**Background**

A rental firm hires out press-shop automation. Its customers, stamping plants, run the units hard for months, then send them back to be bolted down elsewhere. The firm needs a six-axis robot arm that stands on a shelf beside a press line and carries panels from die to die on a crossbar with vacuum cups. It will take 200 arms a year. The controller is a separate cabinet.

**Goals**

- Payload 130 kg, with its centre of gravity up to 250 mm beyond the tool flange and 200 mm off its axis.
- Reach 3,474 mm from the swivel axis to the wrist's centre, and at least 1,900 mm below the shelf.
- Swivel 180° each way, to park directly behind itself from either side.
- Six panels a minute through a half-turn, round the clock, at up to 40 °C.
- Repeatability within ±0.5 mm.
- One fitter can reset every axis's zero on site without measuring instruments. The position reference survives six months without mains.
- Works cost at most €48,000 without the controller.

**Constraints**

- Existing shelves have eight M20 anchor points at (±320, ±270) and (±270, ±320) mm from the swivel axis.
- Existing crossbars need a 160 mm flange face with a 63 mm register, and six M10 threads on each of two circles, 125 and 92 mm.
- At most 1,300 mm wide over the shoulder, to pass between press columns, and at most 1,800 kg for the hoists.
- Supply 400 V three-phase, 7.5 kVA.
- Two air lines and at least 30 signal cores for the tooling, carried to the elbow.
- Body IP30; wrist IP67, because die lubricant is sprayed there.
- Hard stops on the three main axes that arrest the rated load at full speed, to ISO 10218-1.

The designer's answer:

## What the crossbar asks of each joint

The payload's centre lies up to √(480² + 200²) = 520 mm from the bend axis, 230 mm of that being the hand. That is 130 × 9.81 × 0.52 = 663 N m, about 700 with the hand's own weight. The bend drive is rated at 780 N m.

The elbow is worst with forearm and hand level. The payload gives about 2,800 N m and the arm's parts about 1,700, so 4,500 in all. The lower arm lifts about 355 kg at 1.05 m and its own 225 kg at about 0.4 m, which is also about 4,500 N m. These masses are estimates.

## Keeping weight off the elbow

A motor and reducer at the elbow would be simplest. They weigh about 84 kg and would add 84 × 9.81 × 1.05 = 865 N m to the lift axis, as well as inertia to every swing. I put that drive on the shoulder instead. A 500 mm crank, a link and an equal lever on the elbow housing form a parallelogram with the lower arm.

The price is a limited elbow angle. Crank and lower arm must stay within 70° of square, or the link's force climbs. At that limit the peak torque of 12,000 N m puts 12,000 / (0.5 × cos 70°) = 70 kN into the link. The limit also fixes the reach: 720 + √(2,733² + 347²) = 3,475 mm.

The lift drive is rated at 6,100 N m and the crank drive at 4,800. On these estimates both hold their loads unaided, the crank only just, so a balancer, which would be one more wearing part in a rented arm, is left out.

## A half-turn either way

A swivel motor on the axis would block the cables' way. It stands 320 mm behind, and drives a hollow 41:1 reducer through gears of 20, 35 and 70 teeth. The total is 143.5, so 110°/s needs 2,630 rpm from a 3,000 rpm motor.

With arm and hand stretched out I estimate the inertia at 4,560 kg m², the drive's own share included. With 6,000 N m the arm is at speed in 4,560 × 1.92 / 6,000 = 1.46 s, and a half-turn takes about 3.1 s. Two of them in a 10 s cycle load the drive with about 4,600 N m RMS, against 4,900 rated.

A fixed stop can't allow 180° each way, because stop and lug have width. A loose steel dog on the base swings 31° to either side, and the turret's lug throws it over. In a full-speed overrun it is meant to bend and then be replaced.

## Turning a wrist from the elbow

Three 11 kg motors at the wrist would add 33 × 9.81 × 1.7 = 550 N m to the crank, taking it past 4,800. They sit at the elbow instead and drive three nested tubes through the forearm. The last reductions of 51, 57 and 41 lie at the forearm's tip and in the wrist, so backlash in the gears before them is divided.

The innermost tube is 22.2 mm across with a 12.7 mm bore. Over 1.23 m its first whirling speed is π / (2 × 1.23²) × √(2,250 / 2.05) = 34 Hz, which is its running speed at 300°/s. So a filled PTFE bush at mid-span steadies it in the middle tube, and another steadies that in the outer one. I estimate 90 Hz for the set, still to be tested.

The tubes slide on splines at their wrist ends, with 4 mm of end play for tolerances and for the growth of the aluminium forearm.

## A shoulder that passes the columns

Each shoulder motor screws to a steel disc that closes its reducer, and its shaft carries the reducer's input gear. The width is 606 mm on one side and 546 on the other, 1,152 in all. Only 74 mm a side is left to the limit, less than a bell housing over a 113 mm motor shaft would take.

Twelve M16 screws of class 12.9 clamp the lower arm to its reducer. Friction holds 12 × 117 kN × 0.15 × 0.105 m = 22 kN m, against a peak of 16. A dowel in a radial slot clocks the joint without fighting the pilot.

## Castings for 200 arms a year

Base, turret, lower arm, crank and wrist body are sand-cast ductile iron. From the elbow outward, housing, forearm tube and wrist head are sand-cast A356 aluminium, for the mass limit and the crank's torque.

Welded boxes would need long seams and stress relief. Metal moulds would give finer aluminium castings, but 200 a year are too few to carry their cost within €48,000. Sand asks for 1° of general draft, 3 mm of stock on machined faces, and openings for the cores. The lower arm is a cored box with 14 mm side walls.

Except on the wrist, covers and shrouds are laser-cut sheet, bent where needed. Pins, caps and discs are turned. Gears are hobbed, case-hardened and ground. Reducers, motors, bearings and the mitre gears are bought. Swivel and lift share one motor type, and the three wrist drives share another, with the same plate, pinion and idler.

## Cables through moving joints

Hoses outside the arm would snag on dies. One trunk enters at the rear panel, rises through a tube of 88.9 mm bore on the swivel axis, and makes a slack loop behind the turret. It then passes through the 50 mm gap between the hubs of arm and crank, runs inside the lower arm and ends in the elbow lever. It carries two 10 mm air hoses and 34 tooling cores. Clamps in base, turret, arm and lever keep the movement where there is slack.

Five fans cool the base and the three main motors.

## Building and resetting it

The swivel reducer goes on the base, then the turret, gear case and motor. Arm and crank hang between the turret's cheeks while their reducers enter from outside. Forearm and wrist are built on the bench and hoisted into the fork.

A 12 mm pin finds home on each main axis, and a gauge in 6 mm holes does so on the wrist. A lithium battery behind the rear panel keeps the encoders' positions.

## Check against the brief

- **Payload:** the lift holds it, with 4,500 of 6,100 N m, and so does the bend, with 700 of 780. For the crank it isn't shown: 4,500 of 4,800 N m rests on estimated masses, and at 80% efficiency its motor gives only 35 × 164 × 0.8 = 4,590. The forearm must be weighed and the crank's torque measured; if they leave no margin, it needs a stronger motor and reducer. Castings and reducer bearings are to be tested under load.
- **Reach:** met, 3,475 mm against 3,474; below the shelf 987 + 1,718 − 600 = 2,105 mm against 1,900.
- **Swivel range:** met, 180° each way.
- **Six panels a minute at 40 °C:** to be tested. The swings leave about 3.8 s a cycle for picking and placing.
- **Repeatability:** to be tested. Swivel gear play is 0.64 / (140 × 41) × 3,474 = 0.39 mm at full reach, and each arcminute of lost motion in the reducer adds 1.0 mm, unless positions are approached from one side.
- **Zero setting:** to be tested; the holes are there, but the wrist's gauge is still to be designed. **Six months without mains:** 8 Ah / 1 mA = 8,000 h on paper; to be tested with the controller unplugged.
- **Cost:** not costed; prices for castings, bought parts, machining and assembly must be added up before release. Sand casting, shared drives and the missing balancer serve it.
- **Shelf and crossbar interfaces:** met, with eight 22 mm holes for M20 at (±320, ±270) and (±270, ±320) mm, and a 160 mm flange with a 63 mm register and six M10 threads on each of the 125 and 92 mm circles.
- **Width:** met, 1,152 of 1,300 mm.
- **Mass:** not shown yet. It is specified at 1,560 kg; my link estimates add up to about 1,640, too near the limit of 1,800 for estimates. The first arm has to be weighed, and lightened if it is over.
- **Supply:** 400 V met; 7.5 kVA over a cycle to be tested.
- **Tooling lines:** met, two hoses and 34 cores.
- **Wrist IP67:** to be tested. **Body IP30:** missed at the fans, whose guards leave 6 mm gaps against a 2.5 mm probe, and at the open 130 mm air hole in the base's front cover. Before release, steel mesh with 2 mm openings must cover that hole and both faces of every fan, with a close hole for the plug in each base fan's hub, since a hand can also reach the blades through the air ducts' open rear ends; it costs airflow, so the motors' temperatures have to be measured with it at 40 °C.
- **Hard stops:** missed on paper on the swivel, and outright on lift and crank, whose polyurethane buffers cushion only a slow overrun. Both need replaceable steel stops that crush, sized for the rated load at full speed; that energy and the force on the castings are still to be worked out, and the stroke may cost reach, which has 1 mm to spare. Before release all three main axes must pass a crash test, because an arm that overruns could hit someone. The swivel dog looks too weak: the overrun brings an estimated 8.4 kJ, but at the steel's yield of 345 N/mm² the dog takes 25.4 × 66² / 4 × 345 = 9.5 kN m, or 5 kJ over the 30° or so that it can bend before the lug slips past. It must be made thicker before that test. The model has none of these changes yet: it still lacks the mesh on the fans and air hole and the steel stops on lift and crank, and still has the weak dog.

Other weak spots are mine too. The bushes' wear needs a life test. The long tubes must be straightened by hand. The first gear cases and wrist bodies should be X-rayed for voids.

design.py (build123d, millimetres) builds the pieces and their assembly, and ends with product, the parts list, where each made piece names the folder of its shop programs. Its other words: bodies: what moves as one, the first standing still; joins: how the copies of a body hold; joints: a tree, each at 0 in the pose drawn; stops: copies that meet at the end of a range; loops: pins that close a linkage; couples: gears, screws, belts and cables; followers: pushed along until they touch; cables: drawn only; order: each copy with the way it comes from, and how far; show: about six seconds of the product at work; stands: false if it is held, hung or bolted down; mounted: what a wall, door or bench holds; pushed: stays until it is moved on; yearly: how many are made in a year; spec: the ratings, loads, sizes and flows of such a product; drives: what moves each axis; tools: tool points with their payload; tolerances: datums, sizes and fits that matter, by piece. Part 1 of 6:

FILE: design.py
"""Six-axis, shelf-mounted press handling robot: 130 kg payload, 3474 mm reach, parallel-link elbow.

Links are drawn with x forward, y to the robot's left and z up, the lower arm level and the forearm hanging.
"""

import math
from collections import namedtuple
from functools import cache

from build123d import *


# ---------------------------------------------------------------- skeleton
SHELF = 1155.3
SHOULDER_X, SHOULDER_Z = 720, 600
ARM_LENGTH = 1050
CRANK_LENGTH = 500
LINK_Y = -55
ELBOW_OFFSET = 250
FOREARM_LENGTH = 1700
HAND_LENGTH = 230
CRANK_ANGLE = 20
PAYLOAD = 130

# ---------------------------------------------------------------- shop sizes
DRAFT = 1
STOCK = 3  # on cast faces that are machined
SLIP = 0.02  # off the radius of a spigot or sliding shaft
TIGHT = 0.02  # on the radius of a pressed shaft
BEARING_FIT = 0.006  # on the radius of a journal or seat, k5 and M6, and of a shaft in a hub that carries a bearing
ROLLER_FIT = 0.015  # as BEARING_FIT, for taper roller bearings, m6 and P7
CUP_FIT = 0.012  # as BEARING_FIT, for the drawn cups of needle bearings, N6
SHIM = 1  # picked in steps of 0.05 at assembly, to set a pivot's preload or a mitre gear's distance from its apex
LEAD_IN, LEAD_ANGLE = 0.8, 30  # on the radius at the mouth of a bore, and its slope from the axis
EDGE_BREAK = 0.4  # on the castings' machined edges and open holes that a hand meets; it is cut, but not drawn
HOME_HOLE = 6  # each wrist axis has a reamed hole on either side of its joint, and is at home when the setting gauge enters both
WIDE_SLIP, WIDE_TIGHT = 0.07, 0.04  # as SLIP and TIGHT, on large diameters
KEY_FIT = 0.03  # off the width of a key's seat in its shaft, P9
SHEET, PANEL_SHEET = 2.28, 3.04
PITCH = {3: 0.5, 4: 0.7, 5: 0.8, 6: 1, 8: 1.25, 10: 1.5, 12: 1.75, 16: 2, 20: 2.5}
TAP_DRILL = {3: 2.5, 4: 3.3, 5: 4.2, 6: 5, 8: 6.8, 10: 8.5, 12: 10.2, 16: 14, 20: 17.5}
CLEARANCE = {3: 3.4, 4: 4.5, 5: 5.5, 6: 6.6, 8: 9, 10: 11, 12: 13.5, 16: 17.5, 20: 22}
HEAD = {3: (5.5, 2.5), 4: (7, 3), 5: (8.5, 4), 6: (10, 5), 8: (13, 6), 10: (16, 8), 12: (18, 10), 16: (24, 14), 20: (30, 17)}  # ISO 4762: head, key
CLINCH = {4: (5.4, 7.9), 5: (6.4, 8.7)}  # self-clinching nuts: shank, body
DRILL_POINT = 0.3  # of the diameter, at 118 degrees

X, Y, Z = Vector(1, 0, 0), Vector(0, 1, 0), Vector(0, 0, 1)
SIDE = Plane.XZ  # side outlines are (x, z); the normal points to -y
FRONT = Plane.YZ
ON_FLOOR = (Align.CENTER, Align.CENTER, Align.MIN)

# A row of holes. Each spot is a plane at the mouth, or where a screw's head bears; sink is (diameter, height) of a counterbore over it.
Holes = namedtuple("Holes", "name spots d depth kind sink above", defaults=("drill", None, 0))
# A round face, recess or bore, from the plane "on" down by depth; "cored" is the hole that was there before. A fit gets a lead-in at that plane.
Seat = namedtuple("Seat", "name on d depth cored fit lead_in", defaults=(False, True))
LeadIn = namedtuple("LeadIn", "name on d")
# A flat face at the plane "on", length by width, with stock above it; the cutter runs out past its ends, unless something stands there.
Pad = namedtuple("Pad", "name on length width stock runs_out", defaults=(STOCK, True))
# An undercut that a disc cutter or a lathe tool makes, from the plane "on" down by width: a groove in a bore, or the back of a flange round a neck.
Undercut = namedtuple("Undercut", "name on d width outside")
# A blind slot with a lead-in, along the x of the plane "on". It points at a pilot, so its dowel only clocks the joint, and their distance is free.
Slot = namedtuple("Slot", "name on width length depth")
Gear = namedtuple("Gear", "module teeth low high")
Key = namedtuple("Key", "width height sunk length")  # DIN 6885; sunk: depth in the shaft
Bearing = namedtuple("Bearing", "code bore outside width grams clearance", defaults=("C3",))
Seal = namedtuple("Seal", "bore outside width")
# Sheet metal: a flat panel with its holes (x, y, diameter, use) and windows, and the flanges that hang on it.
Panel = namedtuple("Panel", "outline holes windows flanges", defaults=((), (), ()))
Flange = namedtuple("Flange", "at heading width angle panel")


# ---------------------------------------------------------------- places
def sin(degrees):
    return math.sin(math.radians(degrees))


def cos(degrees):
    return math.cos(math.radians(degrees))


def facing(x, y, z, normal):
    """The plane at a point that looks along normal."""
    return Plane((x, y, z), x_dir=Y if abs(normal.X) > 0.9 else X, z_dir=normal)


def level(z, normal=Z):
    return facing(0, 0, z, normal)


def spots(plane, points):
    return [Plane(plane.from_local_coords((x, y, 0)), x_dir=plane.x_dir, z_dir=plane.z_dir) for x, y in points]


def circle(plane, radius, angles, start=0):
    """Spots on a bolt circle: a number of even ones, or a list of angles."""
    if isinstance(angles, int):
        angles = [start + 360 * k / angles for k in range(angles)]
    return spots(plane, [(radius * cos(a), radius * sin(a)) for a in angles])


def corners(x, y):
    return [(x, y), (-x, y), (-x, -y), (x, -y)]


def box_outline(x0, x1, y0, y1, *radius):
    return [(x0, y0, *radius), (x1, y0, *radius), (x1, y1, *radius), (x0, y1, *radius)]


def mirrored(half):
    """An outline from its half at +y."""
    return [*half, *((x, -y, *r) for x, y, *r in reversed(half))]


def raised(planes, by):
    return [plane.offset(by) for plane in planes]


def within(frame, planes):
    """Planes of a piece, as they lie once the piece stands at frame."""
    return [Plane(frame.location * plane.location) for plane in planes]


def turned_by(plane, angle):
    return Plane(plane.location * Rot(0, 0, angle))


def turned_over(plane):
    return Plane(plane.origin, x_dir=plane.x_dir, z_dir=-plane.z_dir)


def meshed(angle, teeth, toward, other_teeth, back=None):
    """How far a gear is turned so that it meshes with one that is turned by angle and touches it at the bearing "toward"."""
    back = toward + 180 if back is None else back
    return (back - 360 / other_teeth * (0.5 - (toward - angle) * teeth / 360)) % (360 / other_teeth)


# ---------------------------------------------------------------- features
def outline(points):
    """A closed sketch through points; a third number rounds that corner."""
    anticlockwise = sum(a[0] * b[1] - a[1] * b[0] for a, b in zip(points, [*points[1:], points[0]])) > 0
    with BuildSketch() as sketch:
        Polygon(*[point[:2] for point in points[::1 if anticlockwise else -1]], align=None)
        for x, y, *radius in points:
            if radius:
                fillet(sketch.vertices().sort_by_distance((x, y, 0))[0], radius[0])
    return sketch.sketch


def disc(radius, x=0, y=0):
    with BuildSketch() as sketch:
        with Locations((x, y)):
            Circle(radius)
    return sketch.sketch


def prism(sketch, plane, low, high, mode=Mode.ADD):
    """Extrudes a sketch between two heights over a plane."""
    extrude(plane.offset(low) * sketch, high - low, dir=plane.z_dir, mode=mode)


def drafted(sketch, plane, above, below=0, edge=0, mode=Mode.ADD, draft=DRAFT):
    """Extrudes a sketch both ways from a parting plane, with draft; edge rounds the far edges."""
    profile = (plane * sketch).face()
    with BuildPart() as body:
        for start, height in ((profile, above), (-profile, below)):
            if height:
                half = Solid.extrude_taper(start, start.normal_at() * height, draft)
                far = half.faces().sort_by(Axis(plane.origin, start.normal_at()))[-1]
                add(half.fillet(edge, far.edges()) if edge else half)
    add(body.part, mode=mode)


def spun(profile, plane=Plane.XY, mode=Mode.ADD, angle=360):
    """Revolves an outline of (radius, height) about a plane's normal."""
    section = Plane(plane.origin, x_dir=plane.x_dir, z_dir=-plane.y_dir)
    revolve(section * outline(profile), Axis(plane.origin, plane.z_dir), angle, mode=mode)


def broken(profile, by=0.5):
    """A lathe outline, drawn anticlockwise, with a chamfer on each outside corner."""
    points = []
    for before, here, after in zip([profile[-1], *profile], profile, [*profile[1:], profile[0]]):
        into, out = Vector(*here) - Vector(*before), Vector(*after) - Vector(*here)
        if here[0] > 0 and into.normalized().cross(out.normalized()).Z > 0.9:
            size = min(by, into.length / 3, out.length / 3)
            for point in (Vector(*here) - into.normalized() * size, Vector(*here) + out.normalized() * size):
                points.append((round(point.X, 3), round(point.Y, 3)))
        else:
            points.append(here)
    return points


def sleeve(inner, outer, low, high):
    return [(inner, low), (outer, low), (outer, high), (inner, high)]


def reducer_seat(radius):
    """The bore for a bought reducer's spigot."""
    return round(2 * (radius - SLIP + WIDE_SLIP), 2)


def reamer_pilot(d):
    return round(2 * d - 1) / 2 if d > 13 else round(d - 0.3, 1)


def hole_tool(holes):
    """What drill, tap or reamer take out for one hole."""
    r, depth = holes.d / 2, holes.depth
    pilot, run_on = {"drill": (r, 0), "flat": (r, 0), "ream": (reamer_pilot(holes.d) / 2, 1.5), "ream to floor": (reamer_pilot(holes.d) / 2, 0),
                     "tap": (TAP_DRILL.get(holes.d, 0) / 2, 3 * PITCH.get(holes.d, 0))}[holes.kind]
    wall = [(pilot, -depth - run_on)] * (run_on > 0) + [(pilot, -depth)] * (pilot < r)
    mouth = [(r, 0), (holes.sink[0] / 2, 0), (holes.sink[0] / 2, holes.sink[1]), (0, holes.sink[1])] if holes.sink else [(r, holes.above), (0, holes.above)]
    with BuildPart() as tool:
        spun([(0, -depth - run_on - 2 * DRILL_POINT * pilot * (holes.kind != "flat")), *wall, (r, -depth), *mouth])
    return tool.part


def lead_in(d, z=0):
    """The outline of a bore's mouth at the height z, from the face down."""
    return [(d / 2 + LEAD_IN, z), (d / 2, z - LEAD_IN * cos(LEAD_ANGLE) / sin(LEAD_ANGLE))]


def with_lead_ins(cuts):
    return [*cuts, *(LeadIn(cut.name, cut.on, cut.d) for cut in cuts if isinstance(cut, Seat) and cut.fit and cut.lead_in)]


def home_hole(*planes):
    return Holes("Home holes", planes, HOME_HOLE, HOME_HOLE, "ream to floor", above=1)


DOWEL_PLAY, DOWEL_TRAVEL, DOWEL_END_ROOM = 0.05, 1, 1.5  # of a dowel in its slot: across it, each way along it, and under its end


def dowel_slot(plane, radius, angle, d, proud):
    """For a dowel of diameter d that stands proud of a reducer's face."""
    spot, = circle(turned_by(plane, angle), radius, [0])
    return Slot("Dowel slot", spot, d + DOWEL_PLAY, d + DOWEL_PLAY + 2 * DOWEL_TRAVEL, proud + DOWEL_END_ROOM)


def slot_tool(slot):
    """What the cutters take out for a slot and its lead-in."""
    with BuildPart() as tool:
        with BuildSketch():
            SlotOverall(slot.length + 2 * LEAD_IN, slot.width + 2 * LEAD_IN)
        extrude(amount=-3 * LEAD_IN, taper=LEAD_ANGLE)
        with BuildSketch():
            SlotOverall(slot.length, slot.width)
        extrude(amount=-slot.depth)
    return tool.part


def grease_ways(planes, thread, length, above=0):
    """Drilled ways with a thread at the mouth."""
    return [Holes("Grease ports", planes, thread, 1.5 * thread, "tap", above=above), Holes("Grease ways", planes, TAP_DRILL[thread], length, above=above)]


def machine(cuts):
    """Cuts seats, lead-ins, pads, undercuts, slots and holes into the piece that is being built."""
    holes = []
    for cut in with_lead_ins(cuts):
        if isinstance(cut, Seat):
            prism(disc(cut.d / 2), cut.on, -cut.depth, 0, Mode.SUBTRACT)
        elif isinstance(cut, LeadIn):
            mouth, throat = lead_in(cut.d)
            spun([(0, 0), mouth, throat, (0, throat[1])], cut.on, Mode.SUBTRACT)
        elif isinstance(cut, Pad):
            prism(outline(corners(cut.length / 2, cut.width / 2)), cut.on, 0, cut.stock + 1, Mode.SUBTRACT)
        elif isinstance(cut, Undercut):
            spun(sleeve(cut.d / 2, cut.outside / 2, -cut.width, 0) if cut.outside > cut.d else sleeve(0, cut.d / 2, -cut.width, 0), cut.on, Mode.SUBTRACT)
        elif isinstance(cut, Slot):
            holes.append(slot_tool(cut).moved(cut.on.location))
        else:
            tool = hole_tool(cut)
            holes += [tool.moved(spot.location) for spot in cut.spots]
    if holes:
        add(holes, mode=Mode.SUBTRACT)


def threads(cuts):
    """The tapped holes among cuts, as the product lists them."""
    return [{"male": False, "d": cut.d, "pitch": PITCH[cut.d], "from": list(spot.origin), "to": list(spot.offset(-cut.depth).origin)}
            for cut in cuts if isinstance(cut, Holes) and cut.kind == "tap" for spot in cut.spots]


def backlash(gear):
    return 0.04 * gear.module


def tip_radius(gear):
    return gear.module * (gear.teeth / 2 + 1)


def flank(gear):
    """(radius, angle from the middle of the gap) up one flank as a 20 degree hob leaves it: the root's trochoid, then the involute."""
    m, pitch_r = gear.module, gear.module * gear.teeth / 2
    base_r, half_gap, slope = pitch_r * cos(20), math.pi * m / 4 + backlash(gear) / 2, sin(20) / cos(20)
    nose, points = m / 4, []
    nose_x = half_gap - m * slope - nose / cos(20)
    for lean in (0, 30, 50, 62, 70):
        across, up = (m / cos(lean) + nose) * sin(lean), pitch_r - m - nose * cos(lean)
        points.append((math.hypot(across, up), math.atan2(across, up) + (nose_x - m * sin(lean) / cos(lean)) / pitch_r))
    start = points[-1][0]
    for k in range(1, 6):
        radius = start + (tip_radius(gear) + 0.3 - start) * k / 5
        pressure = math.acos(base_r / radius)
        points.append((radius, half_gap / pitch_r + math.tan(pressure) - pressure - slope + math.radians(20)))
    return points


def cut_teeth(gear):
    """Hobs the gaps; the first lies on +x."""
    side = [(r * math.cos(a), r * math.sin(a)) for r, a in flank(gear)]
    with BuildSketch() as gap:
        with BuildLine():
            Spline(*side)
            Spline(*[(x, -y) for x, y in side])
            Line(side[0], (side[0][0], -side[0][1]))
            Polyline(side[-1], (side[-1][0] + 1, side[-1][1]), (side[-1][0] + 1, -side[-1][1]), (side[-1][0], -side[-1][1]))
        make_face()
    with BuildPart() as tool:
        prism(gap.sketch, Plane.XY, gear.low - 0.5, gear.high + 0.5)
    add([tool.part.moved(Rot(0, 0, 360 * k / gear.teeth)) for k in range(gear.teeth)], mode=Mode.SUBTRACT)


SPLINE_DEPTH, SPLINE_PLAY = (-0.5, 0.4, 1.25), 0.02  # a hub's teeth, in modules from the pitch circle; the play on each flank


def spline_bore(spline):
    return spline.module * (spline.teeth + 2 * SPLINE_DEPTH[0])


def spline_flanks(spline, play=SPLINE_PLAY):
    """Three points on each involute flank of a splined hub, in order round it; a tooth of the hub lies on +x."""
    pitch_r = spline.module * spline.teeth / 2
    side = []
    for radius in (pitch_r + spline.module * height for height in SPLINE_DEPTH):
        pressure = math.acos(pitch_r * cos(20) / radius)
        side.append((radius, 90 / spline.teeth + 20 + math.degrees(math.tan(pressure) - pressure - math.tan(math.radians(20)) - play / pitch_r)))
    return [[(r * cos(360 * k / spline.teeth + way * a), r * sin(360 * k / spline.teeth + way * a)) for r, a in side[::way]] for k in range(spline.teeth) for way in (-1, 1)]


def splined(spline, low, high, mode=Mode.SUBTRACT, play=SPLINE_PLAY):
    """Cuts the teeth in a hub, or adds a stub that fills them."""
    flanks = spline_flanks(spline, play)
    with BuildSketch() as section:
        with BuildLine():
            for points, following in zip(flanks, [*flanks[1:], flanks[0]]):
                ThreePointArc(*points)
                Line(points[-1], following[0])
        make_face()
    prism(section.sketch, Plane.XY, low, high, mode)


def spline_mouth(spline, z):
    """A cone that leads the shaft's teeth in, from the face at z down."""
    bore = spline_bore(spline) / 2
    return [(bore + 2, z), (bore, z - 2)]


def keyway_top(bore, key):
    return bore / 2 + key.height - key.sunk + 0.2


def cut_keyway(bore, key, low, high):
    prism(outline(box_outline(0, keyway_top(bore, key), -key.width / 2, key.width / 2)), Plane.XY, low, high, Mode.SUBTRACT)


def key_shape(key, plane, height, mode=Mode.ADD):
    """A round-ended key, or its seat, that stands on a plane and lies along that plane's x."""
    with BuildSketch() as sketch:
        SlotOverall(key.length, key.width)
    prism(sketch.sketch, plane, 0, height, mode)


def snug(key):
    return key._replace(width=key.width - KEY_FIT)


def key_seat(diameter, key, z):
    """The floor of a key's seat on the +x side of a shaft."""
    return Plane((diameter / 2 - key.sunk, 0, z), x_dir=Z, z_dir=X)


def bend_hinge(flange, thickness):
    """Height of a bend's axis over the panel's underside; the inside radius is one thickness."""
    return 2 * thickness if flange.angle > 0 else -thickness


def panels(panel, thickness, place=Location()):
    """Each panel of a sheet piece with its place, as folded."""
    yield panel, place
    for flange in panel.flanges:
        hinge = bend_hinge(flange, thickness)
        edge = place * Pos(*flange.at) * Rot(0, 0, flange.heading - 90)
        yield from panels(flange.panel, thickness, edge * Pos(0, 0, hinge) * Rot(flange.angle, 0, 0) * Pos(0, 0, -hinge))


def sheet_spots(panel, use, thickness=SHEET, under=False):
    """The holes of one use in a sheet piece, on its upper face or its underside."""
    found = [Plane(place * Pos(x, y, 0 if under else thickness)) for flat, place in panels(panel, thickness) for x, y, _, its_use in flat.holes if its_use == use]
    return [turned_over(spot) for spot in found] if under else found


def nut_holes(points, d, use):
    return [(*p, CLINCH[d][0], f"{use} nut") for p in points]


def sheet_nuts(panel, d, thickness):
    """Where self-clinching nuts of one thread stand, on the underside."""
    return [turned_over(Plane(place * Pos(x, y, 0))) for flat, place in panels(panel, thickness) for x, y, hole, use in flat.holes if use.endswith("nut") and hole == CLINCH[d][0]]


def folded(panel, thickness=SHEET):
    """A sheet piece: its panels, and the bends between them."""
    with BuildPart() as sheet:
        for flat, place in panels(panel, thickness):
            with BuildSketch() as blank:
                add(outline(flat.outline))
                for window in flat.windows:
                    add(outline(window), mode=Mode.SUBTRACT)
                for x, y, d, _ in flat.holes:
                    add(disc(d / 2, x, y), mode=Mode.SUBTRACT)
            prism(blank.sketch, Plane(place), 0, thickness)
            for flange in flat.flanges:
                edge = place * Pos(*flange.at) * Rot(0, 0, flange.heading - 90)
                section = edge * (SIDE * outline(box_outline(-flange.width / 2, flange.width / 2, 0, thickness)))
                axis = Axis((0, 0, bend_hinge(flange, thickness)), X if flange.angle > 0 else -X).located(edge)
                revolve(section, axis, abs(flange.angle))
    return sheet.part


def lathed(profile, cuts=(), gear=None, keyway=None):
    """A turned piece with its holes, teeth and keyway (bore, key)."""
    with BuildPart() as piece:
        spun(profile)
        machine(cuts)
        if gear:
            cut_teeth(gear)
        if keyway:
            cut_keyway(*keyway, min(z for _, z in profile), max(z for _, z in profile))
    return piece.part


def casting(outside, room, cuts):
    """A casting: its outer body less what the cores form, then machined."""
    with BuildPart() as piece:
        add(outside)
        if room:
            add(room, mode=Mode.SUBTRACT)
        machine(cuts)
    return piece.part


# ---------------------------------------------------------------- standard parts
@cache
def socket_screw(d, length):
    """ISO 4762."""
    head, key = HEAD[d]
    with BuildPart() as screw:
        spun([(0, -length), (d / 2 - 0.5, -length), (d / 2, 0.5 - length), (d / 2, 0), (head / 2, 0), (head / 2, 0.9 * d), (head / 2 - 0.1 * d, d), (0, d)])
        with BuildSketch(level(d)):
            RegularPolygon(key / 2, 6, major_radius=False)
        extrude(amount=-0.55 * d, mode=Mode.SUBTRACT)
    return screw.part


@cache
def clinch_nut(d):
    shank, body = CLINCH[d]
    return lathed([(d / 2, -0.9), (shank / 2, -0.9), (shank / 2, 0), (body / 2, 0), (body / 2, 2), (d / 2, 2)])


@cache
def plain_ring(bore, outside, width):
    return lathed(sleeve(bore / 2, outside / 2, 0, width))


@cache
def retaining_ring(bore, outside, width):
    with BuildPart() as ring:
        spun(sleeve(bore / 2, outside / 2, 0, width), angle=325)
    return ring.part


@cache
def dowel(d, length):
    return lathed(broken(sleeve(0, d / 2, 0, length), d / 10))


def ring_land(bearing):
    return 0.16 * (bearing.outside - bearing.bore)


def raceway(bearing, play=0):
    rim, sunk, middle = bearing.bore / 2 + ring_land(bearing) + play, 0.4 * ring_land(bearing), bearing.width / 2
    return [(rim, 0.4 * middle), (rim - sunk, 0.7 * middle), (rim - sunk, 1.3 * middle), (rim, 1.6 * middle)]


@cache
def inner_ring(bearing):
    bore, rim = bearing.bore / 2, bearing.bore / 2 + ring_land(bearing)
    return lathed([(bore, 0.4), (bore + 0.4, 0), (rim, 0), *raceway(bearing), (rim, bearing.width), (bore + 0.4, bearing.width), (bore, bearing.width - 0.4)])


@cache
def outer_ring(bearing):
    """With its balls or rollers, cage and seals, which stand back from the faces."""
    land, w = ring_land(bearing), bearing.width
    inner, outer = bearing.bore / 2 + land + 0.03, bearing.outside / 2
    return lathed([(inner, 0.5), (outer - land, 0.5), (outer - land, 0), (outer - 0.4, 0), (outer, 0.4), (outer, w - 0.4), (outer - 0.4, w), (outer - land, w), (outer - land, w - 0.5), (inner, w - 0.5), *raceway(bearing, 0.03)[::-1]])


@cache
def needle_cup(bearing):
    """A drawn cup with its needles, which run on the hardened shaft itself."""
    needles, lip, outer, w = bearing.bore / 2 + 0.015, bearing.bore / 2 + 0.4, bearing.outside / 2, bearing.width
    return lathed([(lip, 0), (outer - 0.6, 0), (outer, 0.6), (outer, w - 0.6), (outer - 0.6, w), (lip, w), (lip, w - 1.5), (needles, w - 2), (needles, 2), (lip, 1.5)])


@cache
def lip_seal(seal):
    """DIN 3760."""
    inner, outer, w = seal.bore / 2, seal.outside / 2 + TIGHT, seal.width
    return lathed([(inner + 1, 0), (outer, 0), (outer, w), (outer - 2, w), (outer - 2, 2), (inner + 2.5, 2), (inner + 2, w - 1), (inner, w - 2), (inner, w - 3)])


END_COVER, SHAFT_COVER = Seal(0, 90, 10), Seal(0, 32, 7)
CIRCLIP_45, CIRCLIP_60 = (42.5, 51, 1.75), (57, 66, 2)  # DIN 471: groove, outside, thickness
CIRCLIP_47, CIRCLIP_52, CIRCLIP_85, CIRCLIP_95 = (41, 49.5, 1.75), (46, 55, 2), (77, 88.5, 3), (89, 98.5, 3)  # DIN 472: bore, groove, thickness
CIRCLIP_PLAY = 0.15


def bore_groove(circlip, plane, play=CIRCLIP_PLAY):
    """The groove of a circlip that stands on a plane."""
    return Undercut("Circlip groove", plane.offset(circlip[2] + play), circlip[1], circlip[2] + play, 0)


def shaft_groove(circlip, plane):
    return bore_groove(circlip, plane)._replace(d=circlip[0], outside=circlip[1])


@cache
def end_cover(kind):
    """A rubber-coated steel cup that closes a bore."""
    outer, w = kind.outside / 2, kind.width
    return lathed([(0, 0), (outer - 1, 0), (outer, 1), (outer, w), (outer - 2.5, w), (outer - 2.5, 2), (0, 2)])


O_RING_CORD, O_RING_DEPTH, O_RING_GROOVE = 3, 2.3, 4


@cache
def o_ring(bore):
    with BuildPart() as ring:
        Torus((bore + O_RING_CORD) / 2, O_RING_CORD / 2)
    return ring.part


def cut_o_ring_groove(radius, plane):
    spun(sleeve(radius - O_RING_GROOVE / 2, radius + O_RING_GROOVE / 2, -O_RING_DEPTH, 0), plane, Mode.SUBTRACT)


@cache
def parallel_key(key):
    with BuildPart() as piece:
        key_shape(key, Plane.XY, key.height)
    return piece.part


def hexagon(across, low, high):
    with BuildSketch() as sketch:
        RegularPolygon(across / 2, 6, major_radius=False)
    prism(sketch.sketch, Plane.XY, low, high)


NIPPLE_THREAD, NIPPLE_STUB = 6, 5
DRAIN_THREAD = 12


@cache
def make_grease_nipple():
    """DIN 71412 A, M6."""
    with BuildPart() as nipple:
        hexagon(7, 0, 3)
        spun([(0, -NIPPLE_STUB), (3, -NIPPLE_STUB), (3, 3), (2.3, 4), (2.3, 6), (3.25, 7.5), (2, 10), (0, 10)])
    return nipple.part


@cache
def grease_plug(thread):
    """A taper screw plug with a hexagon socket."""
    with BuildPart() as plug:
        spun(broken(sleeve(0, thread / 2, 1 - thread, 0)))
        with BuildSketch():
            RegularPolygon(thread / 4, 6, major_radius=False)
        extrude(amount=-0.4 * thread, mode=Mode.SUBTRACT)
    return plug.part


KEEPER_WASHER, KEEPER_SCREW, KEEPER_REACH = (8.4, 24, 2), 8, 7  # it laps over the end of a pin, from beside its edge

# What holds and guards the harness
Grommet = namedtuple("Grommet", "hole length wall")
TUBE_GROMMET, CHEEK_GROMMET, LEAD_GROMMET = Grommet(89, 20, 4), Grommet(60, 22, 3), Grommet(24, 20, 4)
Clamp = namedtuple("Clamp", "size bore height length pitch")  # each has the bore that its part of the trunk fills
BASE_CLAMP, TURRET_CLAMP, ARM_CLAMP = Clamp(6, 50.8, 69, 86, 66), Clamp(5, 40, 61, 71, 52), Clamp(5, 33.7, 61, 71, 52)
CLAMP_WIDTH, CLAMP_PLATE = 30, 3
CLIP_BORE, CLIP_REACH, CLIP_HEIGHT, CLIP_WIDTH, CLIP_FOOT = 23, 24, 14, 15, 1.6
LUG_THICKNESS, LUG_TAIL = 1, facing(-22, 0, 2.8, -X)
WRAP_BORE, WRAP_WALL, WRAP_STRIP, WRAP_TURNS = 48, 2, 25, 16


@cache
def grommet(kind):
    r = kind.hole / 2 + 0.25
    return lathed([(r - kind.wall, -kind.length), (r - 1, -kind.length), (r, 2 - kind.length), (r, 0), (r + 4, 0), (r + 4, 3, 1), (r - kind.wall, 3, 2)])


def clamp_screws(kind, plane):
    return circle(plane, kind.pitch / 2, [90, 270])


@cache
def pipe_clamp(kind):
    """DIN 3015-1: two halves under a steel plate; the bore lies along x."""
    with BuildPart() as clamp:
        prism(outline(box_outline(-CLAMP_WIDTH / 2, CLAMP_WIDTH / 2, -kind.length / 2, kind.length / 2, 5)), Plane.XY, 0, kind.height)
        prism(disc(kind.bore / 2, 0, (kind.height - CLAMP_PLATE) / 2), FRONT, -CLAMP_WIDTH / 2, CLAMP_WIDTH / 2, Mode.SUBTRACT)
        machine([Holes("screws", clamp_screws(kind, level(kind.height)), CLEARANCE[6], kind.height)])
    return clamp.part


@cache
def make_lead_clip():
    """DIN 3016-1: a steel band with a rubber lining; the bore lies along x."""
    half = CLIP_WIDTH / 2
    with BuildPart() as clip:
        prism(outline([(-half, -half, 5), (half, -half, 5), (half, CLIP_REACH), (-half, CLIP_REACH)]), Plane.XY, 0, CLIP_FOOT)
        prism(disc(CLIP_BORE / 2 + 2, CLIP_REACH, CLIP_HEIGHT), FRONT, -half, half)
        prism(disc(CLIP_BORE / 2, CLIP_REACH, CLIP_HEIGHT), FRONT, -half, half, Mode.SUBTRACT)
        prism(disc(CLEARANCE[6] / 2), Plane.XY, 0, CLIP_FOOT, Mode.SUBTRACT)
    return clip.part


@cache
def make_earth_lug():
    """DIN 46234 ring terminal."""
    with BuildPart() as lug:
        prism(disc(5.5), Plane.XY, 0, LUG_THICKNESS)
        prism(outline(box_outline(-20, 0, -2.5, 2.5)), Plane.XY, 0, LUG_THICKNESS)
        prism(disc(2.7), LUG_TAIL, -10, 0)
        prism(disc(CLEARANCE[6] / 2), Plane.XY, 0, LUG_THICKNESS, Mode.SUBTRACT)
    return lug.part


BUFFER_STUD, BUFFER_STUD_LENGTH = 10, 12
TALL_BUFFER, LOW_BUFFER = (50, 30), (40, 15)


@cache
def buffer(d, height):
    """Polyurethane on a steel plate with a stud."""
    return lathed([(0, -BUFFER_STUD_LENGTH), (BUFFER_STUD / 2, -BUFFER_STUD_LENGTH), (BUFFER_STUD / 2, 0), (d / 2, 0), (d / 2, height, 4), (0, height)])


# Fans and their wire guards.
FAN_SIZE, FAN_DEPTH, FAN_BORE, FAN_HOLES = 160, 38, 152, corners(69, 69)
GUARD_WIRE = 2
FAN_PLUG, FAN_PLUG_SUNK, FAN_PLUG_LENGTH = corners(5, 4), 8, 12
FAN_SIDE_SOCKET, FAN_REAR_SOCKET = facing(40, FAN_SIZE / 2, FAN_DEPTH / 2, Y), level(1, -Z)  # the socket clips into either pocket


@cache
def make_fan():
    with BuildPart() as fan:
        prism(outline(box_outline(-FAN_SIZE / 2, FAN_SIZE / 2, -FAN_SIZE / 2, FAN_SIZE / 2, 10)), Plane.XY, 0, FAN_DEPTH)
        prism(disc(FAN_BORE / 2), Plane.XY, 0, FAN_DEPTH, Mode.SUBTRACT)
        spun([(0, 1), (30, 1), (30, FAN_DEPTH - 3, 5), (0, FAN_DEPTH - 3)])
        with Locations((0, 0, 3)), PolarLocations(FAN_BORE / 3 + 2, 4, 45):
            Box(FAN_BORE / 3 + 2, 6, 3)
        with Locations((0, 0, FAN_DEPTH / 2 + 1)), PolarLocations(47, 7):
            Box(48, 38, 1.5, rotation=(35, 0, 0))
        for socket in (FAN_SIDE_SOCKET, FAN_REAR_SOCKET):
            prism(outline(FAN_PLUG), socket, -FAN_PLUG_SUNK, 0, Mode.SUBTRACT)
        machine([Holes("screws", spots(level(FAN_DEPTH), FAN_HOLES), CLEARANCE[5], FAN_DEPTH)])
    return fan.part


@cache
def make_fan_plug():
    with BuildPart() as plug:
        prism(outline(FAN_PLUG), Plane.XY, -FAN_PLUG_SUNK, 0)
        prism(outline(box_outline(-6, 6, -5, 5, 2)), Plane.XY, 0, FAN_PLUG_LENGTH)
    return plug.part


@cache
def make_fan_guard():
    with BuildPart() as guard:
        with BuildSketch():
            for angle in (45, -45):
                SlotCenterToCenter(2 * math.hypot(*FAN_HOLES[0]), 10, rotation=angle)
                SlotCenterToCenter(FAN_BORE + 22, 6, rotation=angle, mode=Mode.SUBTRACT)
            Circle(11)
            with Locations(*FAN_HOLES):
                Circle(CLEARANCE[5] / 2, mode=Mode.SUBTRACT)
        extrude(amount=GUARD_WIRE)
        for radius in range(20, 80, 8):
            spun(sleeve(radius - 1, radius + 1, 1, 1 + 1.5 * GUARD_WIRE))
    return guard.part


# Servo motors: the flange's face at z = 0, the shaft toward -z, the sockets on -y. Inside them are a shaft seal, a brake and an absolute encoder.
Motor = namedtuple("Motor", "size length flange circle screw spigot shaft shaft_length key socket")
MAIN_KEY, WRIST_KEY = Key(12, 8, 5, 56), Key(8, 7, 4, 28)
LARGE_MOTOR = Motor(180, 272, 22, 200, 12, 114.3, 42, 113, MAIN_KEY, 40)
CRANK_MOTOR = LARGE_MOTOR._replace(length=212)
WRIST_MOTOR = Motor(130, 145, 12, 145, 8, 110, 24, 57, WRIST_KEY, 26)
MOTOR_SPIGOT, MOTOR_SHOULDER, ENCODER_HEIGHT, ENCODER_SOCKET = 4, 5, 34, 14
SHROUD_SCREWS = [(44, -71), (-44, 71)]


def motor_screws(motor, plane):
    return circle(plane, motor.circle / 2, 4, 45)


def power_socket(motor):
    return facing(0, -motor.size / 2 - 16, motor.length - 0.3 * motor.size, -Y)


def encoder_socket(motor):
    return facing(0, -motor.size / 3, motor.length + 14, -Y)


def motor_taps(motor):
    return [Holes("shroud", spots(level(motor.length), SHROUD_SCREWS), 6, 14, "tap")] if motor.size == LARGE_MOTOR.size else []


def shaft_tap(motor):
    return [Holes("shaft end", [level(-motor.shaft_length, -Z)], motor.screw, 2.5 * motor.screw, "tap")]


def rotor_outline(motor, gap=0):
    """Core, brake disc and encoder disc on their shaft."""
    journal, core, brake = motor.shaft / 2 + 2 + gap / 20, 0.31 * motor.size + gap, motor.length - 30
    return [(journal, -MOTOR_SHOULDER), (journal, motor.flange + 6 - gap), (core, motor.flange + 6 - gap), (core, brake - 20 + gap), (journal, brake - 20 + gap), (journal, brake - gap),
            (core - 6, brake - gap), (core - 6, brake + 6 + gap), (8 + gap, brake + 6 + gap), (8 + gap, motor.length + 8 - gap), (20 + gap, motor.length + 8 - gap), (20 + gap, motor.length + 11 + gap), (0, motor.length + 11 + gap)]


def octagon(half, cut):
    return mirrored([(half, half - cut), (half - cut, half), (cut - half, half), (-half, half - cut)])


@cache
def motor_case(motor):
    half, end = motor.size / 2, motor.length
    waist = motor.size - (motor.circle / 2 - motor.screw - 1) * math.sqrt(2)
    with BuildPart() as case:
        prism(outline(octagon(half, 0.06 * motor.size)), Plane.XY, 0, motor.flange)
        prism(disc(motor.spigot / 2 - SLIP), Plane.XY, -MOTOR_SPIGOT, 0)
        prism(outline(octagon(half - 3, waist - 3)), Plane.XY, motor.flange, end)
        for low, high in ((0.52 * end, 0.6 * end), (0.74 * end, end)):
            prism(outline(octagon(half, waist)), Plane.XY, low, high)
        # encoder cover, terminal box and the two sockets
        prism(outline(box_outline(-0.26 * motor.size, 0.26 * motor.size, -motor.size / 3, 0.3 * motor.size, 10)), Plane.XY, end, end + 24)
        spun([(0, end), (37, end), (33, end + ENCODER_HEIGHT, 4), (0, end + ENCODER_HEIGHT)])
        prism(outline(corners(0.7 * motor.socket, 0.7 * motor.socket)), power_socket(motor), -24, 0)
        prism(disc(motor.socket / 2), power_socket(motor), 0, 14)
        prism(disc(ENCODER_SOCKET / 2), encoder_socket(motor), 0, 14)
        spun([(0, -MOTOR_SHOULDER), *rotor_outline(motor, 0.8)], mode=Mode.SUBTRACT)
        machine([Holes("flange", motor_screws(motor, level(motor.flange)), CLEARANCE[motor.screw], motor.flange), *motor_taps(motor)])
    return case.part


@cache
def motor_rotor(motor):
    with BuildPart() as rotor:
        spun([(0, -motor.shaft_length), (motor.shaft / 2 - 1, -motor.shaft_length), (motor.shaft / 2 - SLIP, 1 - motor.shaft_length), (motor.shaft / 2 - SLIP, -MOTOR_SHOULDER), *rotor_outline(motor)])
        key_shape(motor.key._replace(width=motor.key.width - 2 * SLIP), key_seat(motor.shaft, motor.key, 3 + motor.key.length / 2 - motor.shaft_length), motor.key.height)
        machine(shaft_tap(motor))
    return rotor.part


def plug_tail(socket):
    """Where the cable leaves an angled plug, in the plug's own coordinates."""
    return facing(1.1 * socket + 12, 0, 16 + 0.6 * socket, X)


@cache
def angled_plug(socket):
    """A keyed circular plug with a right-angled back shell."""
    r, tail = socket / 2 + 2.5, plug_tail(socket)
    with BuildPart() as plug:
        spun([(socket / 2, 0), (r, 0), (r, 15), (r - 1.5, 15), (r - 1.5, tail.origin.Z + r, r / 2), (0, tail.origin.Z + r), (0, 14), (socket / 2, 14)])
        spun([(0, -tail.origin.X), (r - 3, -tail.origin.X), (r - 3, -12), (r - 1, -12), (r - 1, -4), (r - 4, 0), (0, 0)], tail)
    return plug.part


# Cycloidal reducers with a solid carrier: the output's face at z = 0, the case's flange from "seat" to "top"; "drain" is the bearing of the grease way through the carrier.
Reducer = namedtuple("Reducer", "ratio output carrier body rim seat top ring ring_angles ring_screw bolts bolt_count bolt head drain", defaults=(None,))
ARM_RING = tuple(a + q for q in (0, 180) for a in (-8, 8, 34, 46, 75, 85, 95, 105, 134, 146))
ARM_REDUCER = Reducer(164, 145, 130, 170, 205, 110, 134, 186, ARM_RING, 12, 105, 12, 16, 110, 270)
CRANK_REDUCER = Reducer(164, 122, 112, 145, 178, 102, 126, 162, ARM_RING, 12, 88, 12, 16, 100, 30)
BEND_REDUCER = Reducer(57, 75, 68, 90, 111, 36, 54, 101, tuple(range(15, 360, 30)), 8, 55, 12, 10, 36)
REDUCER_RECESS, SHOULDER_INPUT, BEND_INPUT = 5, 30, 25
DRAIN_R, HUB_DOWEL, HUB_DOWEL_LENGTH = 62, 16, 40
HUB_DOWEL_OVER, HUB_DOWEL_ANGLE = 0.013, 90  # on its diameter, m6; from the drain


def ring_screws(reducer, plane):
    return circle(plane, reducer.ring, reducer.ring_angles)


def carrier_screws(reducer, plane):
    return circle(plane, reducer.bolts, reducer.bolt_count, 180 / reducer.bolt_count)


def carrier_dowel(reducer, plane):
    return circle(plane, reducer.bolts, [reducer.drain + HUB_DOWEL_ANGLE])


def hub_slot(reducer, plane):
    return dowel_slot(plane, reducer.bolts, reducer.drain + HUB_DOWEL_ANGLE, HUB_DOWEL, HUB_DOWEL_LENGTH / 2)


@cache
def reducer_case(reducer, input_r=None):
    """A case that is the output has an end wall round the input, with a way to each bolt of the carrier."""
    bore, recess, wall = reducer.carrier + 0.05, reducer.body - 10, reducer.top - REDUCER_RECESS
    end_wall = [(input_r + 0.5, wall), (input_r + 0.5, wall - 1.5), (bore, wall - 1.5)] if input_r else [(bore, wall)]
    with BuildPart() as case:
        spun(broken([(bore, 7), (reducer.body - SLIP, 7), (reducer.body - SLIP, reducer.seat), (reducer.rim, reducer.seat), (reducer.rim, reducer.top),
                     (recess, reducer.top), (recess, wall), *end_wall], 1))
        cut_o_ring_groove(reducer.body - 4, level(reducer.top))
        machine([Holes("ring", ring_screws(reducer, level(reducer.top)), CLEARANCE[reducer.ring_screw], reducer.top - reducer.seat),
                 Holes("bolts", carrier_screws(reducer, level(wall)), HEAD[reducer.bolt][0] + 2, 1.5, "flat")])
    return case.part


@cache
def reducer_carrier(reducer, bore):
    top = reducer.top - REDUCER_RECESS - 2
    with BuildPart() as carrier:
        spun(broken([(bore + 0.05, 1.5), (bore + 6, 1.5), (bore + 6, 0), (reducer.output - SLIP, 0), (reducer.output - SLIP, 6.5), (reducer.carrier, 6.5), (reducer.carrier, top), (bore + 0.05, top)], 1))
        cut_o_ring_groove(reducer.carrier, level(0, -Z))
        machine([Holes("bolts", carrier_screws(reducer, level(reducer.head)), CLEARANCE[reducer.bolt], reducer.head, sink=(HEAD[reducer.bolt][0] + 2, top))])
        if reducer.drain:
            machine([Holes("dowel", carrier_dowel(reducer, level(HUB_DOWEL_LENGTH / 2 + 0.5)), HUB_DOWEL, HUB_DOWEL_LENGTH, "flat"),
                     Holes("grease way", circle(level(top), DRAIN_R, [reducer.drain]), DRAIN_THREAD, top)])
    return carrier.part


SHOULDER_MOTOR_Z, INPUT_SCREW_Z = 170, 32  # a shoulder motor's flange and its shaft's screw, from the reducer's output face


@cache
def make_shoulder_input_gear():
    """Keyed to the motor's shaft; its teeth turn the reducer's crankshafts."""
    floor, bore = SHOULDER_MOTOR_Z - LARGE_MOTOR.shaft_length, CLEARANCE[12] / 2
    with BuildPart() as gear:
        spun(broken([(10, 20), (SHOULDER_INPUT, 20), (SHOULDER_INPUT, 160), (LARGE_MOTOR.shaft / 2, 160), (LARGE_MOTOR.shaft / 2, floor), (bore, floor), (bore, INPUT_SCREW_Z), (10, INPUT_SCREW_Z)], 1))
        cut_keyway(LARGE_MOTOR.shaft, MAIN_KEY, floor, 160)
    return gear.part


# Straight mitre gears: the cones' apex is the origin, and a gap lies on +x. The shop can't cut bevel teeth, so a gear maker cuts them to these sizes
Mitre = namedtuple("Mitre", "module teeth face front bore key shoulder seat hub end shim washer screw")
ROLL_KEY, BEND_KEY, TWIST_KEY = Key(8, 5, 3, 28), Key(8, 5, 3, 25), Key(6, 4, 2.5, 28)  # flat keys, DIN 6885-3
# The long shafts end in greased involute splines, which bear under 10 MPa at the motors' peak. Heights are those of the shafts' teeth in the wrist
ROLL_SPLINE, BEND_SPLINE, TWIST_SPLINE = Gear(1, 45, 326, 374), Gear(1, 32, 222, 270), Gear(1, 20, 184, 214)
END_PLAY = 4  # under each shaft's end, for the lengths of tube and shaft and their growth
MITRE_KEY, PINION_WASHER, MITRE_WASHER = Key(5, 5, 3, 22), (8.4, 32, 4), (5.3, 20, 2)
BEND_MITRE = Mitre(2.5, 28, 12, 28, 28, BEND_KEY, 52, 42, 45, 61, (45, 55), PINION_WASHER, (8, 20))
TWIST_MITRE = Mitre(2, 22, 10, 16, 15, MITRE_KEY, 30, 30, 25, 45, (25, 35), MITRE_WASHER, (5, 10))
HUB_AIR = 1  # at each end of a mitre gear's hub, so that its screw clamps shim and bearing
MITRE_BEARING, NECK_BEARING = Bearing("ball bearing 6209-2RS", 45, 85, 19, 410), Bearing("ball bearing 6009-2RS", 45, 75, 16, 245)
CROSS_BEARING, STEM_BEARING = Bearing("ball bearing 6905-2RS", 25, 42, 9, 42), Bearing("drawn cup needle roller bearing HK2520-2RS", 25, 32, 20, 31)
# The pinions' stems reach up the wrist's neck. Heights of their bearings and ends, and the bore of the bend pinion's stem below its spline
NOSE_BEARING_Z, NECK_BEARING_Z, STEM_BEARING_Z, TOP_BEARING_Z = TWIST_MITRE.seat + SHIM, 46, 128, 187
BEND_STEM_BORE, BEND_STEM_END, TWIST_STEM_STEP, TWIST_STEM_END = 35, 266, 152, TWIST_SPLINE.low - END_PLAY
STEM_GREASE = [facing(way * BEND_MITRE.hub / 2, 0, BEND_SPLINE.low - 7, X * way) for way in (1, -1)]
STEM_CIRCLIPS = [level(TOP_BEARING_Z - SHIM, -Z), level(TOP_BEARING_Z + MITRE_BEARING.width + SHIM)]


def toothed_cone(mitre, hub):
    """hub: the outline from the shoulder's foot round to the front face."""
    m, pitch_r = mitre.module, mitre.module * mitre.teeth / 2
    cone = pitch_r / cos(45)
    small = 1 - mitre.face / cone
    root = (pitch_r - 1.2 * m * cos(45), pitch_r + 1.2 * m * cos(45))
    heel = Plane((pitch_r, 0, pitch_r), x_dir=Y, z_dir=(1, 0, 1))

    def half_tooth(height):
        pressure = math.acos(cone * cos(20) / max(cone + height, cone * cos(20)))
        angle = (math.pi * m / 4 - 0.04 * m) / cone + sin(20) / cos(20) - math.radians(20) - math.tan(pressure) + pressure
        return (cone + height) * math.sin(angle), cone - (cone + height) * math.cos(angle)

    side = [half_tooth(height * m) for height in (-1.45, 0, 1)]
    with BuildSketch() as profile:
        with BuildLine():
            ThreePointArc(*side)
            ThreePointArc(*[(-x, y) for x, y in side])
            for x, y in (side[0], side[2]):
                Line((x, y), (-x, y))
        make_face()
    big = (heel * profile.sketch).face()
    tooth = Solid.make_loft([big.outer_wire(), big.outer_wire().transform_geometry(Matrix([[small, 0, 0, 0], [0, small, 0, 0], [0, 0, small, 0]]))], ruled=True)
    back = root[1] + 1.5
    spun(broken([(root[0] * small, mitre.front), root, (root[0] - 0.5, back), (mitre.shoulder / 2, back), (mitre.shoulder / 2, hub[0][1]), *hub]))
    add([tooth.moved(Rot(0, 0, 360 * (k + 0.5) / mitre.teeth)) for k in range(mitre.teeth)])


@cache
def mitre_gear(mitre):
    journal = mitre.hub / 2 + BEARING_FIT
    with BuildPart() as gear:
        toothed_cone(mitre, [(journal, mitre.seat), (journal, mitre.end), (mitre.bore / 2, mitre.end), (mitre.bore / 2, mitre.front)])
        cut_keyway(mitre.bore, mitre.key, 0, mitre.end)
    return gear.part


@cache
def make_bend_mitre_pinion():
    """Its hollow stem runs in two bearings, and holds the two of the twist pinion."""
    journal, waist, nose, cup = BEND_MITRE.hub / 2 + BEARING_FIT, BEND_MITRE.hub / 2 - 0.2, CROSS_BEARING.outside / 2 - BEARING_FIT, STEM_BEARING.outside / 2 - CUP_FIT
    low, (under, over) = NECK_BEARING_Z + NECK_BEARING.width, (plane.offset(6).origin.Z for plane in STEM_CIRCLIPS)
    nose_end, cup_end = NOSE_BEARING_Z + CROSS_BEARING.width, STEM_BEARING_Z + STEM_BEARING.width
    outside = [(journal, NECK_BEARING_Z), (journal, low), (waist, low + 1), (waist, under - 1), (journal, under), (journal, over), (waist, over + 1), (waist, BEND_STEM_END)]
    bore, relief = BEND_STEM_BORE / 2, BEND_SPLINE.low - END_PLAY
    inside = [*spline_mouth(BEND_SPLINE, BEND_STEM_END), (spline_bore(BEND_SPLINE) / 2, relief), (bore, relief), (bore, cup_end + 2), (cup - 2, cup_end + 2), (cup - 2, cup_end), (cup, cup_end),
              (cup, STEM_BEARING_Z), (cup + 0.5, STEM_BEARING_Z - 1), (cup + 0.5, nose_end + 1), (nose - 2, nose_end + 1), (nose - 2, nose_end), (nose, nose_end), (nose, BEND_MITRE.front)]
    with BuildPart() as pinion:
        toothed_cone(BEND_MITRE, outside + inside)
        machine([*(shaft_groove(CIRCLIP_45, plane) for plane in STEM_CIRCLIPS), Holes("grease ways", STEM_GREASE, 4, 6)])
        splined(BEND_SPLINE, relief, BEND_STEM_END)
    return pinion.part


@cache
def make_twist_mitre_pinion():
    journal, race, nose_end = TWIST_MITRE.hub / 2 + BEARING_FIT, STEM_BEARING.bore / 2, NOSE_BEARING_Z + CROSS_BEARING.width
    with BuildPart() as pinion:
        toothed_cone(TWIST_MITRE, [(journal, TWIST_MITRE.seat), (journal, nose_end), (race - 0.5, nose_end + 2), (race - 0.5, STEM_BEARING_Z - 4), (race, STEM_BEARING_Z - 2), (race, TWIST_STEM_STEP),
                                   (0, TWIST_STEM_STEP), (0, TWIST_MITRE.front)])
        splined(TWIST_SPLINE, TWIST_STEM_STEP, TWIST_STEM_END, Mode.ADD, SPLINE_PLAY + TIGHT)
    return pinion.part

def mitre_stub(mitre):
    """The outline of the shaft's end that a mitre gear sits on, from the apex."""
    tip, radius = mitre.front + HUB_AIR, mitre.bore / 2 + BEARING_FIT
    return [(0, tip), (radius, tip), (radius, mitre.end + HUB_AIR)]


def stub_tap(mitre):
    return [Holes("Gear screw", [level(mitre.front + HUB_AIR, -Z)], mitre.screw[0], mitre.screw[1] - 1, "tap")]


def stub_key_seat(mitre):
    return key_seat(mitre.bore, mitre.key, mitre.end - 2 - mitre.key.length / 2)


def input_gear(mitre, body):
    """A reducer's input gear, finished to carry a mitre gear; its own teeth lie inside the reducer."""
    with BuildPart() as gear:
        spun(broken([*mitre_stub(mitre), *body]))
        key_shape(mitre.key, stub_key_seat(mitre), mitre.key.height)
        machine(stub_tap(mitre))
    return gear.part


# Connectors: the panel's face at z = 0.
MAIN_CONNECTOR_SCREWS, USER_CONNECTOR_SCREWS = corners(47, 31), [(-20, 20), (20, -20)]
CONNECTOR_FLANGE, CONNECTOR_REAR = 5, 22
MAIN_CONTACTS = [(-21, 3.6, (11, 12, 3, 3)), (5, 2, (7, 12, 3, 3)), (26, 1, (3.6, 3.6, 5, 10))]  # x, diameter and grid: main motors, wrist motors, signals
UNION_THREAD, UNION_REAR = 20, 24


@cache
def make_main_connector():
    with BuildPart() as connector:
        prism(outline(box_outline(-53, 53, -37, 37, 4)), Plane.XY, 0, CONNECTOR_FLANGE)
        prism(outline(box_outline(-42, 42, -25, 25, 5)), Plane.XY, 0, 36)
        prism(outline(box_outline(-38, 38, -21, 21, 3)), Plane.XY, 16, 36, Mode.SUBTRACT)
        prism(outline(corners(38, 22)), Plane.XY, -CONNECTOR_REAR, 0)
        for x, d, grid in MAIN_CONTACTS:
            with Locations((x, 0, 16)), GridLocations(*grid):
                Cylinder(d / 2, 12, align=ON_FLOOR)
        prism(outline(box_outline(15.5, 16.5, -21, 21)), Plane.XY, 16, 30)  # the screen between power and signals
        machine([Holes("screws", spots(level(CONNECTOR_FLANGE), MAIN_CONNECTOR_SCREWS), CLEARANCE[4], CONNECTOR_FLANGE)])
    return connector.part


@cache
def make_user_connector():
    """JL05-2A28-21 with its cap: pins at the base, sockets at the elbow."""
    with BuildPart() as connector:
        prism(outline([(x, y, 5 if x * y < 0 else 24) for x, y in corners(25.5, 25.5)]), Plane.XY, 0, CONNECTOR_FLANGE)
        spun([(0, -CONNECTOR_REAR), (18.5, -CONNECTOR_REAR), (18.5, 0), (21, 0), (21, 10), (23, 10), (23, 24, 2), (0, 24)])
        machine([Holes("screws", spots(level(CONNECTOR_FLANGE), USER_CONNECTOR_SCREWS), CLEARANCE[4], CONNECTOR_FLANGE)])
    return connector.part


@cache
def make_air_union():
    """Bulkhead union, Rc 3/8 with its plug outside, a push-in collet inside."""
    with BuildPart() as union:
        hexagon(24, 0, 12)
        spun([(0, -UNION_REAR), (8, -UNION_REAR), (8, -16), (UNION_THREAD / 2, -16), (UNION_THREAD / 2, 0), (8.3, 0), (8.3, 17), (0, 17)])
    return union.part


@cache
def hex_nut(d, across, height):
    with BuildPart() as nut:
        hexagon(across, 0, height)
        prism(disc(d / 2), Plane.XY, 0, height, Mode.SUBTRACT)
    return nut.part


# ---------------------------------------------------------------- base
FOOT_X, FOOT_Y, FOOT_TOP = 393, 367.5, 45
BASE_PARTING = 20
DRUM_R, DRUM_TOP = 250, 232
BASE_FLOOR = (70, 100)
BOX_REAR, BOX_Y, BOX_LOW, BOX_TOP, TOWER_FRONT = -516, 122, 10, 292, -430
FOOT_OUTLINE = mirrored([(345, 205, 30), (FOOT_X, 335, 20), (FOOT_X, FOOT_Y, 15), (262, FOOT_Y, 20), (150, 318, 30), (90, 345, 40),
                         (-90, 345, 40), (-150, 318, 30), (-262, FOOT_Y, 20), (-FOOT_X, FOOT_Y, 15), (-FOOT_X, 335, 20), (-335, 205, 30)])
BASE_FAN_WAY = (-300, 175)
BASE_RIB, RIB_ANGLES, RIB_HOLES = [(235, 40), (363, 40), (318, 195), (235, 207)], (45, 135, 225, 315), [(330, 105), (317, 150)]
BOX_RECESS, BOX_RECESS_LOW = (-389, -322, 112), 172  # from x to x, and y of its floor
FOOT_POCKET, FOOT_POCKET_DEPTH = [(309, 153), (309, 247), (221, 323), (172, 301), (245, 243)], 12
BOX_STRIP_Y, BOX_STRIP_TOP, BOX_STRIP_HOLES = 137, 128, [(x, y) for x in (-130, 130) for y in (-130, -40)]
SWIVEL_HOME, HOME_PIN = (-310, 108), 12  # a pin through the turret's disc finds the swivel's home
SWIVEL_DRAIN_R, SWIVEL_DRAIN = 120, facing(DRUM_R - 0.5, 0, 86, X)  # the plug is reached through the front cover
ANCHORS = corners(320, 270) + corners(270, 320)  # 640 and 540 both ways
ANCHOR_SEAT = 43
DOG_X, DOG_Z, DOG_LENGTH, DOG_WIDTH, DOG_PLATE, DOG_SWING, DOG_PIVOT, DOG_SUNK = -470, 300, 170, 66, 25.4, 31, 25, 34
DOG_ANGLE = 27  # it lies where the turret last left it
DOG_BACKED, DOG_SHOULDER, DOG_THREAD = (33, 62), 60, (20, 27)  # where the lugs bear on the dog, from its pivot; its screw's shoulder and thread
DOG_LUG_BACK, DOG_LUG_TOP, DOG_BOSS_R = [(-496, 119), (-496, 72), (-474, 43)], 329, 27
PANEL_PLANE = Plane((BOX_REAR, 0, 150), x_dir=-Y, z_dir=-X)
PANEL_SCREWS = [(x, y) for x in (-110, 110) for y in (-128, -45, 45, 128)] + [(0, -128), (0, 128)]
SWIVEL_CARRIER_R, SWIVEL_BOLTS = 180, 150
CABLE_TUBE_SEAT, CABLE_TUBE_R, CABLE_TUBE_BORE, CABLE_TUBE_TOP = 95, 50.8, 88.9, 470

# The air ducts lead each fan's air round the drum. A duct's x runs along the robot, its y up.
DUCT_Y, DUCT_LOW, DUCT_HEIGHT = 320, FOOT_TOP + 2 * SHEET, 182
DUCT_FACETS, DUCT_BENDS, DUCT_SLIT = (100, 92, 122, 44), (25, 22), 66.5
DUCT_HALF = DUCT_HEIGHT / 2


def duct_wing(way):
    """The facets to one side of the fan; way is +1 or -1."""
    _, first, second, last = DUCT_FACETS
    low, high = way * DUCT_HALF, -way * DUCT_HALF
    end = Panel(box_outline(-DUCT_HALF, DUCT_HALF, 0, last), nut_holes([(-65, 25), (65, 25)], 5, "cover"))
    slit = [(low, DUCT_SLIT - 15), (high + way * 26, DUCT_SLIT - 7), (high + way * 26, DUCT_SLIT + 7), (low, DUCT_SLIT + 15)]
    ribbed = Panel([(high, 0), (low, 0), *slit, (low, second), (high, second)], flanges=[Flange((0, second), 90, DUCT_HEIGHT, sum(DUCT_BENDS), end)])
    tab = Panel(box_outline(-24, 24, 0, 28), [(0, 16, CLEARANCE[6], "foot")])
    relief = [(low, 19), (low - way * 3, 19), (low - way * 3, 22), (low, 22), (low, 70), (low - way * 3, 70), (low - way * 3, 73), (low, 73)]
    footed = Panel([(high, 0), (low, 0), *relief, (low, first), (high, first)], windows=[box_outline(low - way * 30, low - way * 10, 28, 64)],
                   flanges=[Flange((0, first), 90, DUCT_HEIGHT, -DUCT_BENDS[1], ribbed), Flange((low, 46), 90 - 90 * way, 48, -90, tab)])
    return Flange((way * DUCT_FACETS[0], 0), 90 - 90 * way, DUCT_HEIGHT, -DUCT_BENDS[0], footed)


def fan_cutout(x=0, y=0):
    return [(x, y, FAN_BORE, "air"), *nut_holes([(x + dx, y + dy) for dx, dy in FAN_HOLES], 5, "fan")]


AIR_DUCT = Panel(corners(DUCT_FACETS[0], DUCT_HALF), fan_cutout(), flanges=[duct_wing(1), duct_wing(-1)])
DUCT_PLANES = [Plane((0, way * DUCT_Y, DUCT_LOW + DUCT_HALF), x_dir=-X * way, z_dir=Y * way) for way in (1, -1)]
DUCT_FEET = [spot for plane in DUCT_PLANES for spot in within(plane, sheet_spots(AIR_DUCT, "foot", under=True))]
DUCT_END = max((spot.origin for spot in within(DUCT_PLANES[0], sheet_spots(AIR_DUCT, "cover nut"))), key=lambda point: point.X)
FRONT_COVER_X = 336
COVER_FLAT = DUCT_END.Y - SHEET
FRONT_COVER_PLANE = facing(FRONT_COVER_X, 0, DUCT_LOW + DUCT_HALF, X)
COVER_WING = Panel(box_outline(-DUCT_HALF, DUCT_HALF, 0, 50), [(x, FRONT_COVER_X - SHEET - DUCT_END.X, CLEARANCE[5], "duct") for x in (-65, 65)])
FRONT_COVER = Panel(corners(COVER_FLAT, DUCT_HALF), [(0, 0, 130, "air")], flanges=[Flange((way * COVER_FLAT, 0), 90 - 90 * way, DUCT_HEIGHT, -90, COVER_WING) for way in (1, -1)])

BOX_FLOOR, BOX_FRONT, BASE_HARNESS_X = 28, -270, -290
BASE_EARTH = turned_by(facing(BOX_FRONT, 60, 150, -X), -90)
BASE_CLAMPS = Holes("Clamping holes", [*spots(level(FOOT_TOP), corners(45, 290)), *spots(level(BASE_FLOOR[1] + 5), corners(196, 42))], 8, FOOT_TOP)
BASE_CUTS = [
    *(Pad("Feet", facing(0, y, 0, -Z), 2 * FOOT_X, 380) for y in (-185, 185)),
    Holes("Reducer bolts", circle(level(BASE_FLOOR[0], -Z), SWIVEL_BOLTS, 12, 15), CLEARANCE[16], 40, sink=(27, 4)),
    Seat("Reducer seat", level(BASE_FLOOR[1] + 5), reducer_seat(SWIVEL_CARRIER_R), 5, CABLE_TUBE_SEAT - 5, True),
    Seat("Cable tube seat", level(BASE_FLOOR[1]), CABLE_TUBE_SEAT, 34, CABLE_TUBE_SEAT - 5, True),
    Holes("Anchor holes", spots(level(ANCHOR_SEAT), ANCHORS), CLEARANCE[20], ANCHOR_SEAT + STOCK, sink=(42, 3)),
    Holes("Locating holes 20", spots(level(FOOT_TOP), [(345, 290), (345, -290)]), 20, FOOT_TOP + STOCK, "ream"),
    Holes("Locating holes 16", spots(level(FOOT_TOP), [(290, -345), (-290, -345)]), 16, FOOT_TOP + STOCK, "ream"),
    Holes("Jacking holes", spots(level(FOOT_TOP), corners(365, 338)), 16, FOOT_TOP + 7, "tap"),
    Holes("Duct screws", [level(FOOT_TOP).shift_origin((spot.origin.X, spot.origin.Y, FOOT_TOP)) for spot in DUCT_FEET], 6, 14, "tap"),
    Holes("Dog seat", [facing(DOG_X, 0, DOG_Z + 4, Z)], 40, 4, "flat"),
    Holes("Dog pivot", [facing(DOG_X, 0, DOG_Z - DOG_SUNK, Z)], DOG_THREAD[0], DOG_THREAD[1] + 7, "tap", sink=(DOG_PIVOT, DOG_SUNK + 4)),
    Holes("Rib holes", [Plane(Rot(0, 0, angle) * facing(r, 8, z, Y).location) for angle in RIB_ANGLES for r, z in RIB_HOLES], 12, 16),
    Holes("Home pin hole", [facing(*SWIVEL_HOME, DRUM_TOP - 4, Z)], HOME_PIN, 10, "ream", above=1),
    Holes("Drain", [facing(SWIVEL_DRAIN_R, 0, BASE_FLOOR[1], Z)], DRAIN_THREAD, BASE_FLOOR[1] - SWIVEL_DRAIN.origin.Z + 3),
    *grease_ways([SWIVEL_DRAIN], DRAIN_THREAD, DRUM_R - SWIVEL_DRAIN_R, 1),
    Holes("Strip holes", spots(PANEL_PLANE, BOX_STRIP_HOLES), 5, 10, "tap"),
    Holes("Harness screws", clamp_screws(BASE_CLAMP, facing(BASE_HARNESS_X, 0, BOX_FLOOR / 2, -Z)), 6, BOX_FLOOR / 2 + 2, "tap", sink=(7, BOX_FLOOR / 2)),
    Holes("Earth screw", [BASE_EARTH], 6, 12, "tap", above=1),
    Holes("Panel screws", spots(PANEL_PLANE, PANEL_SCREWS), 6, 14, "tap"),
]
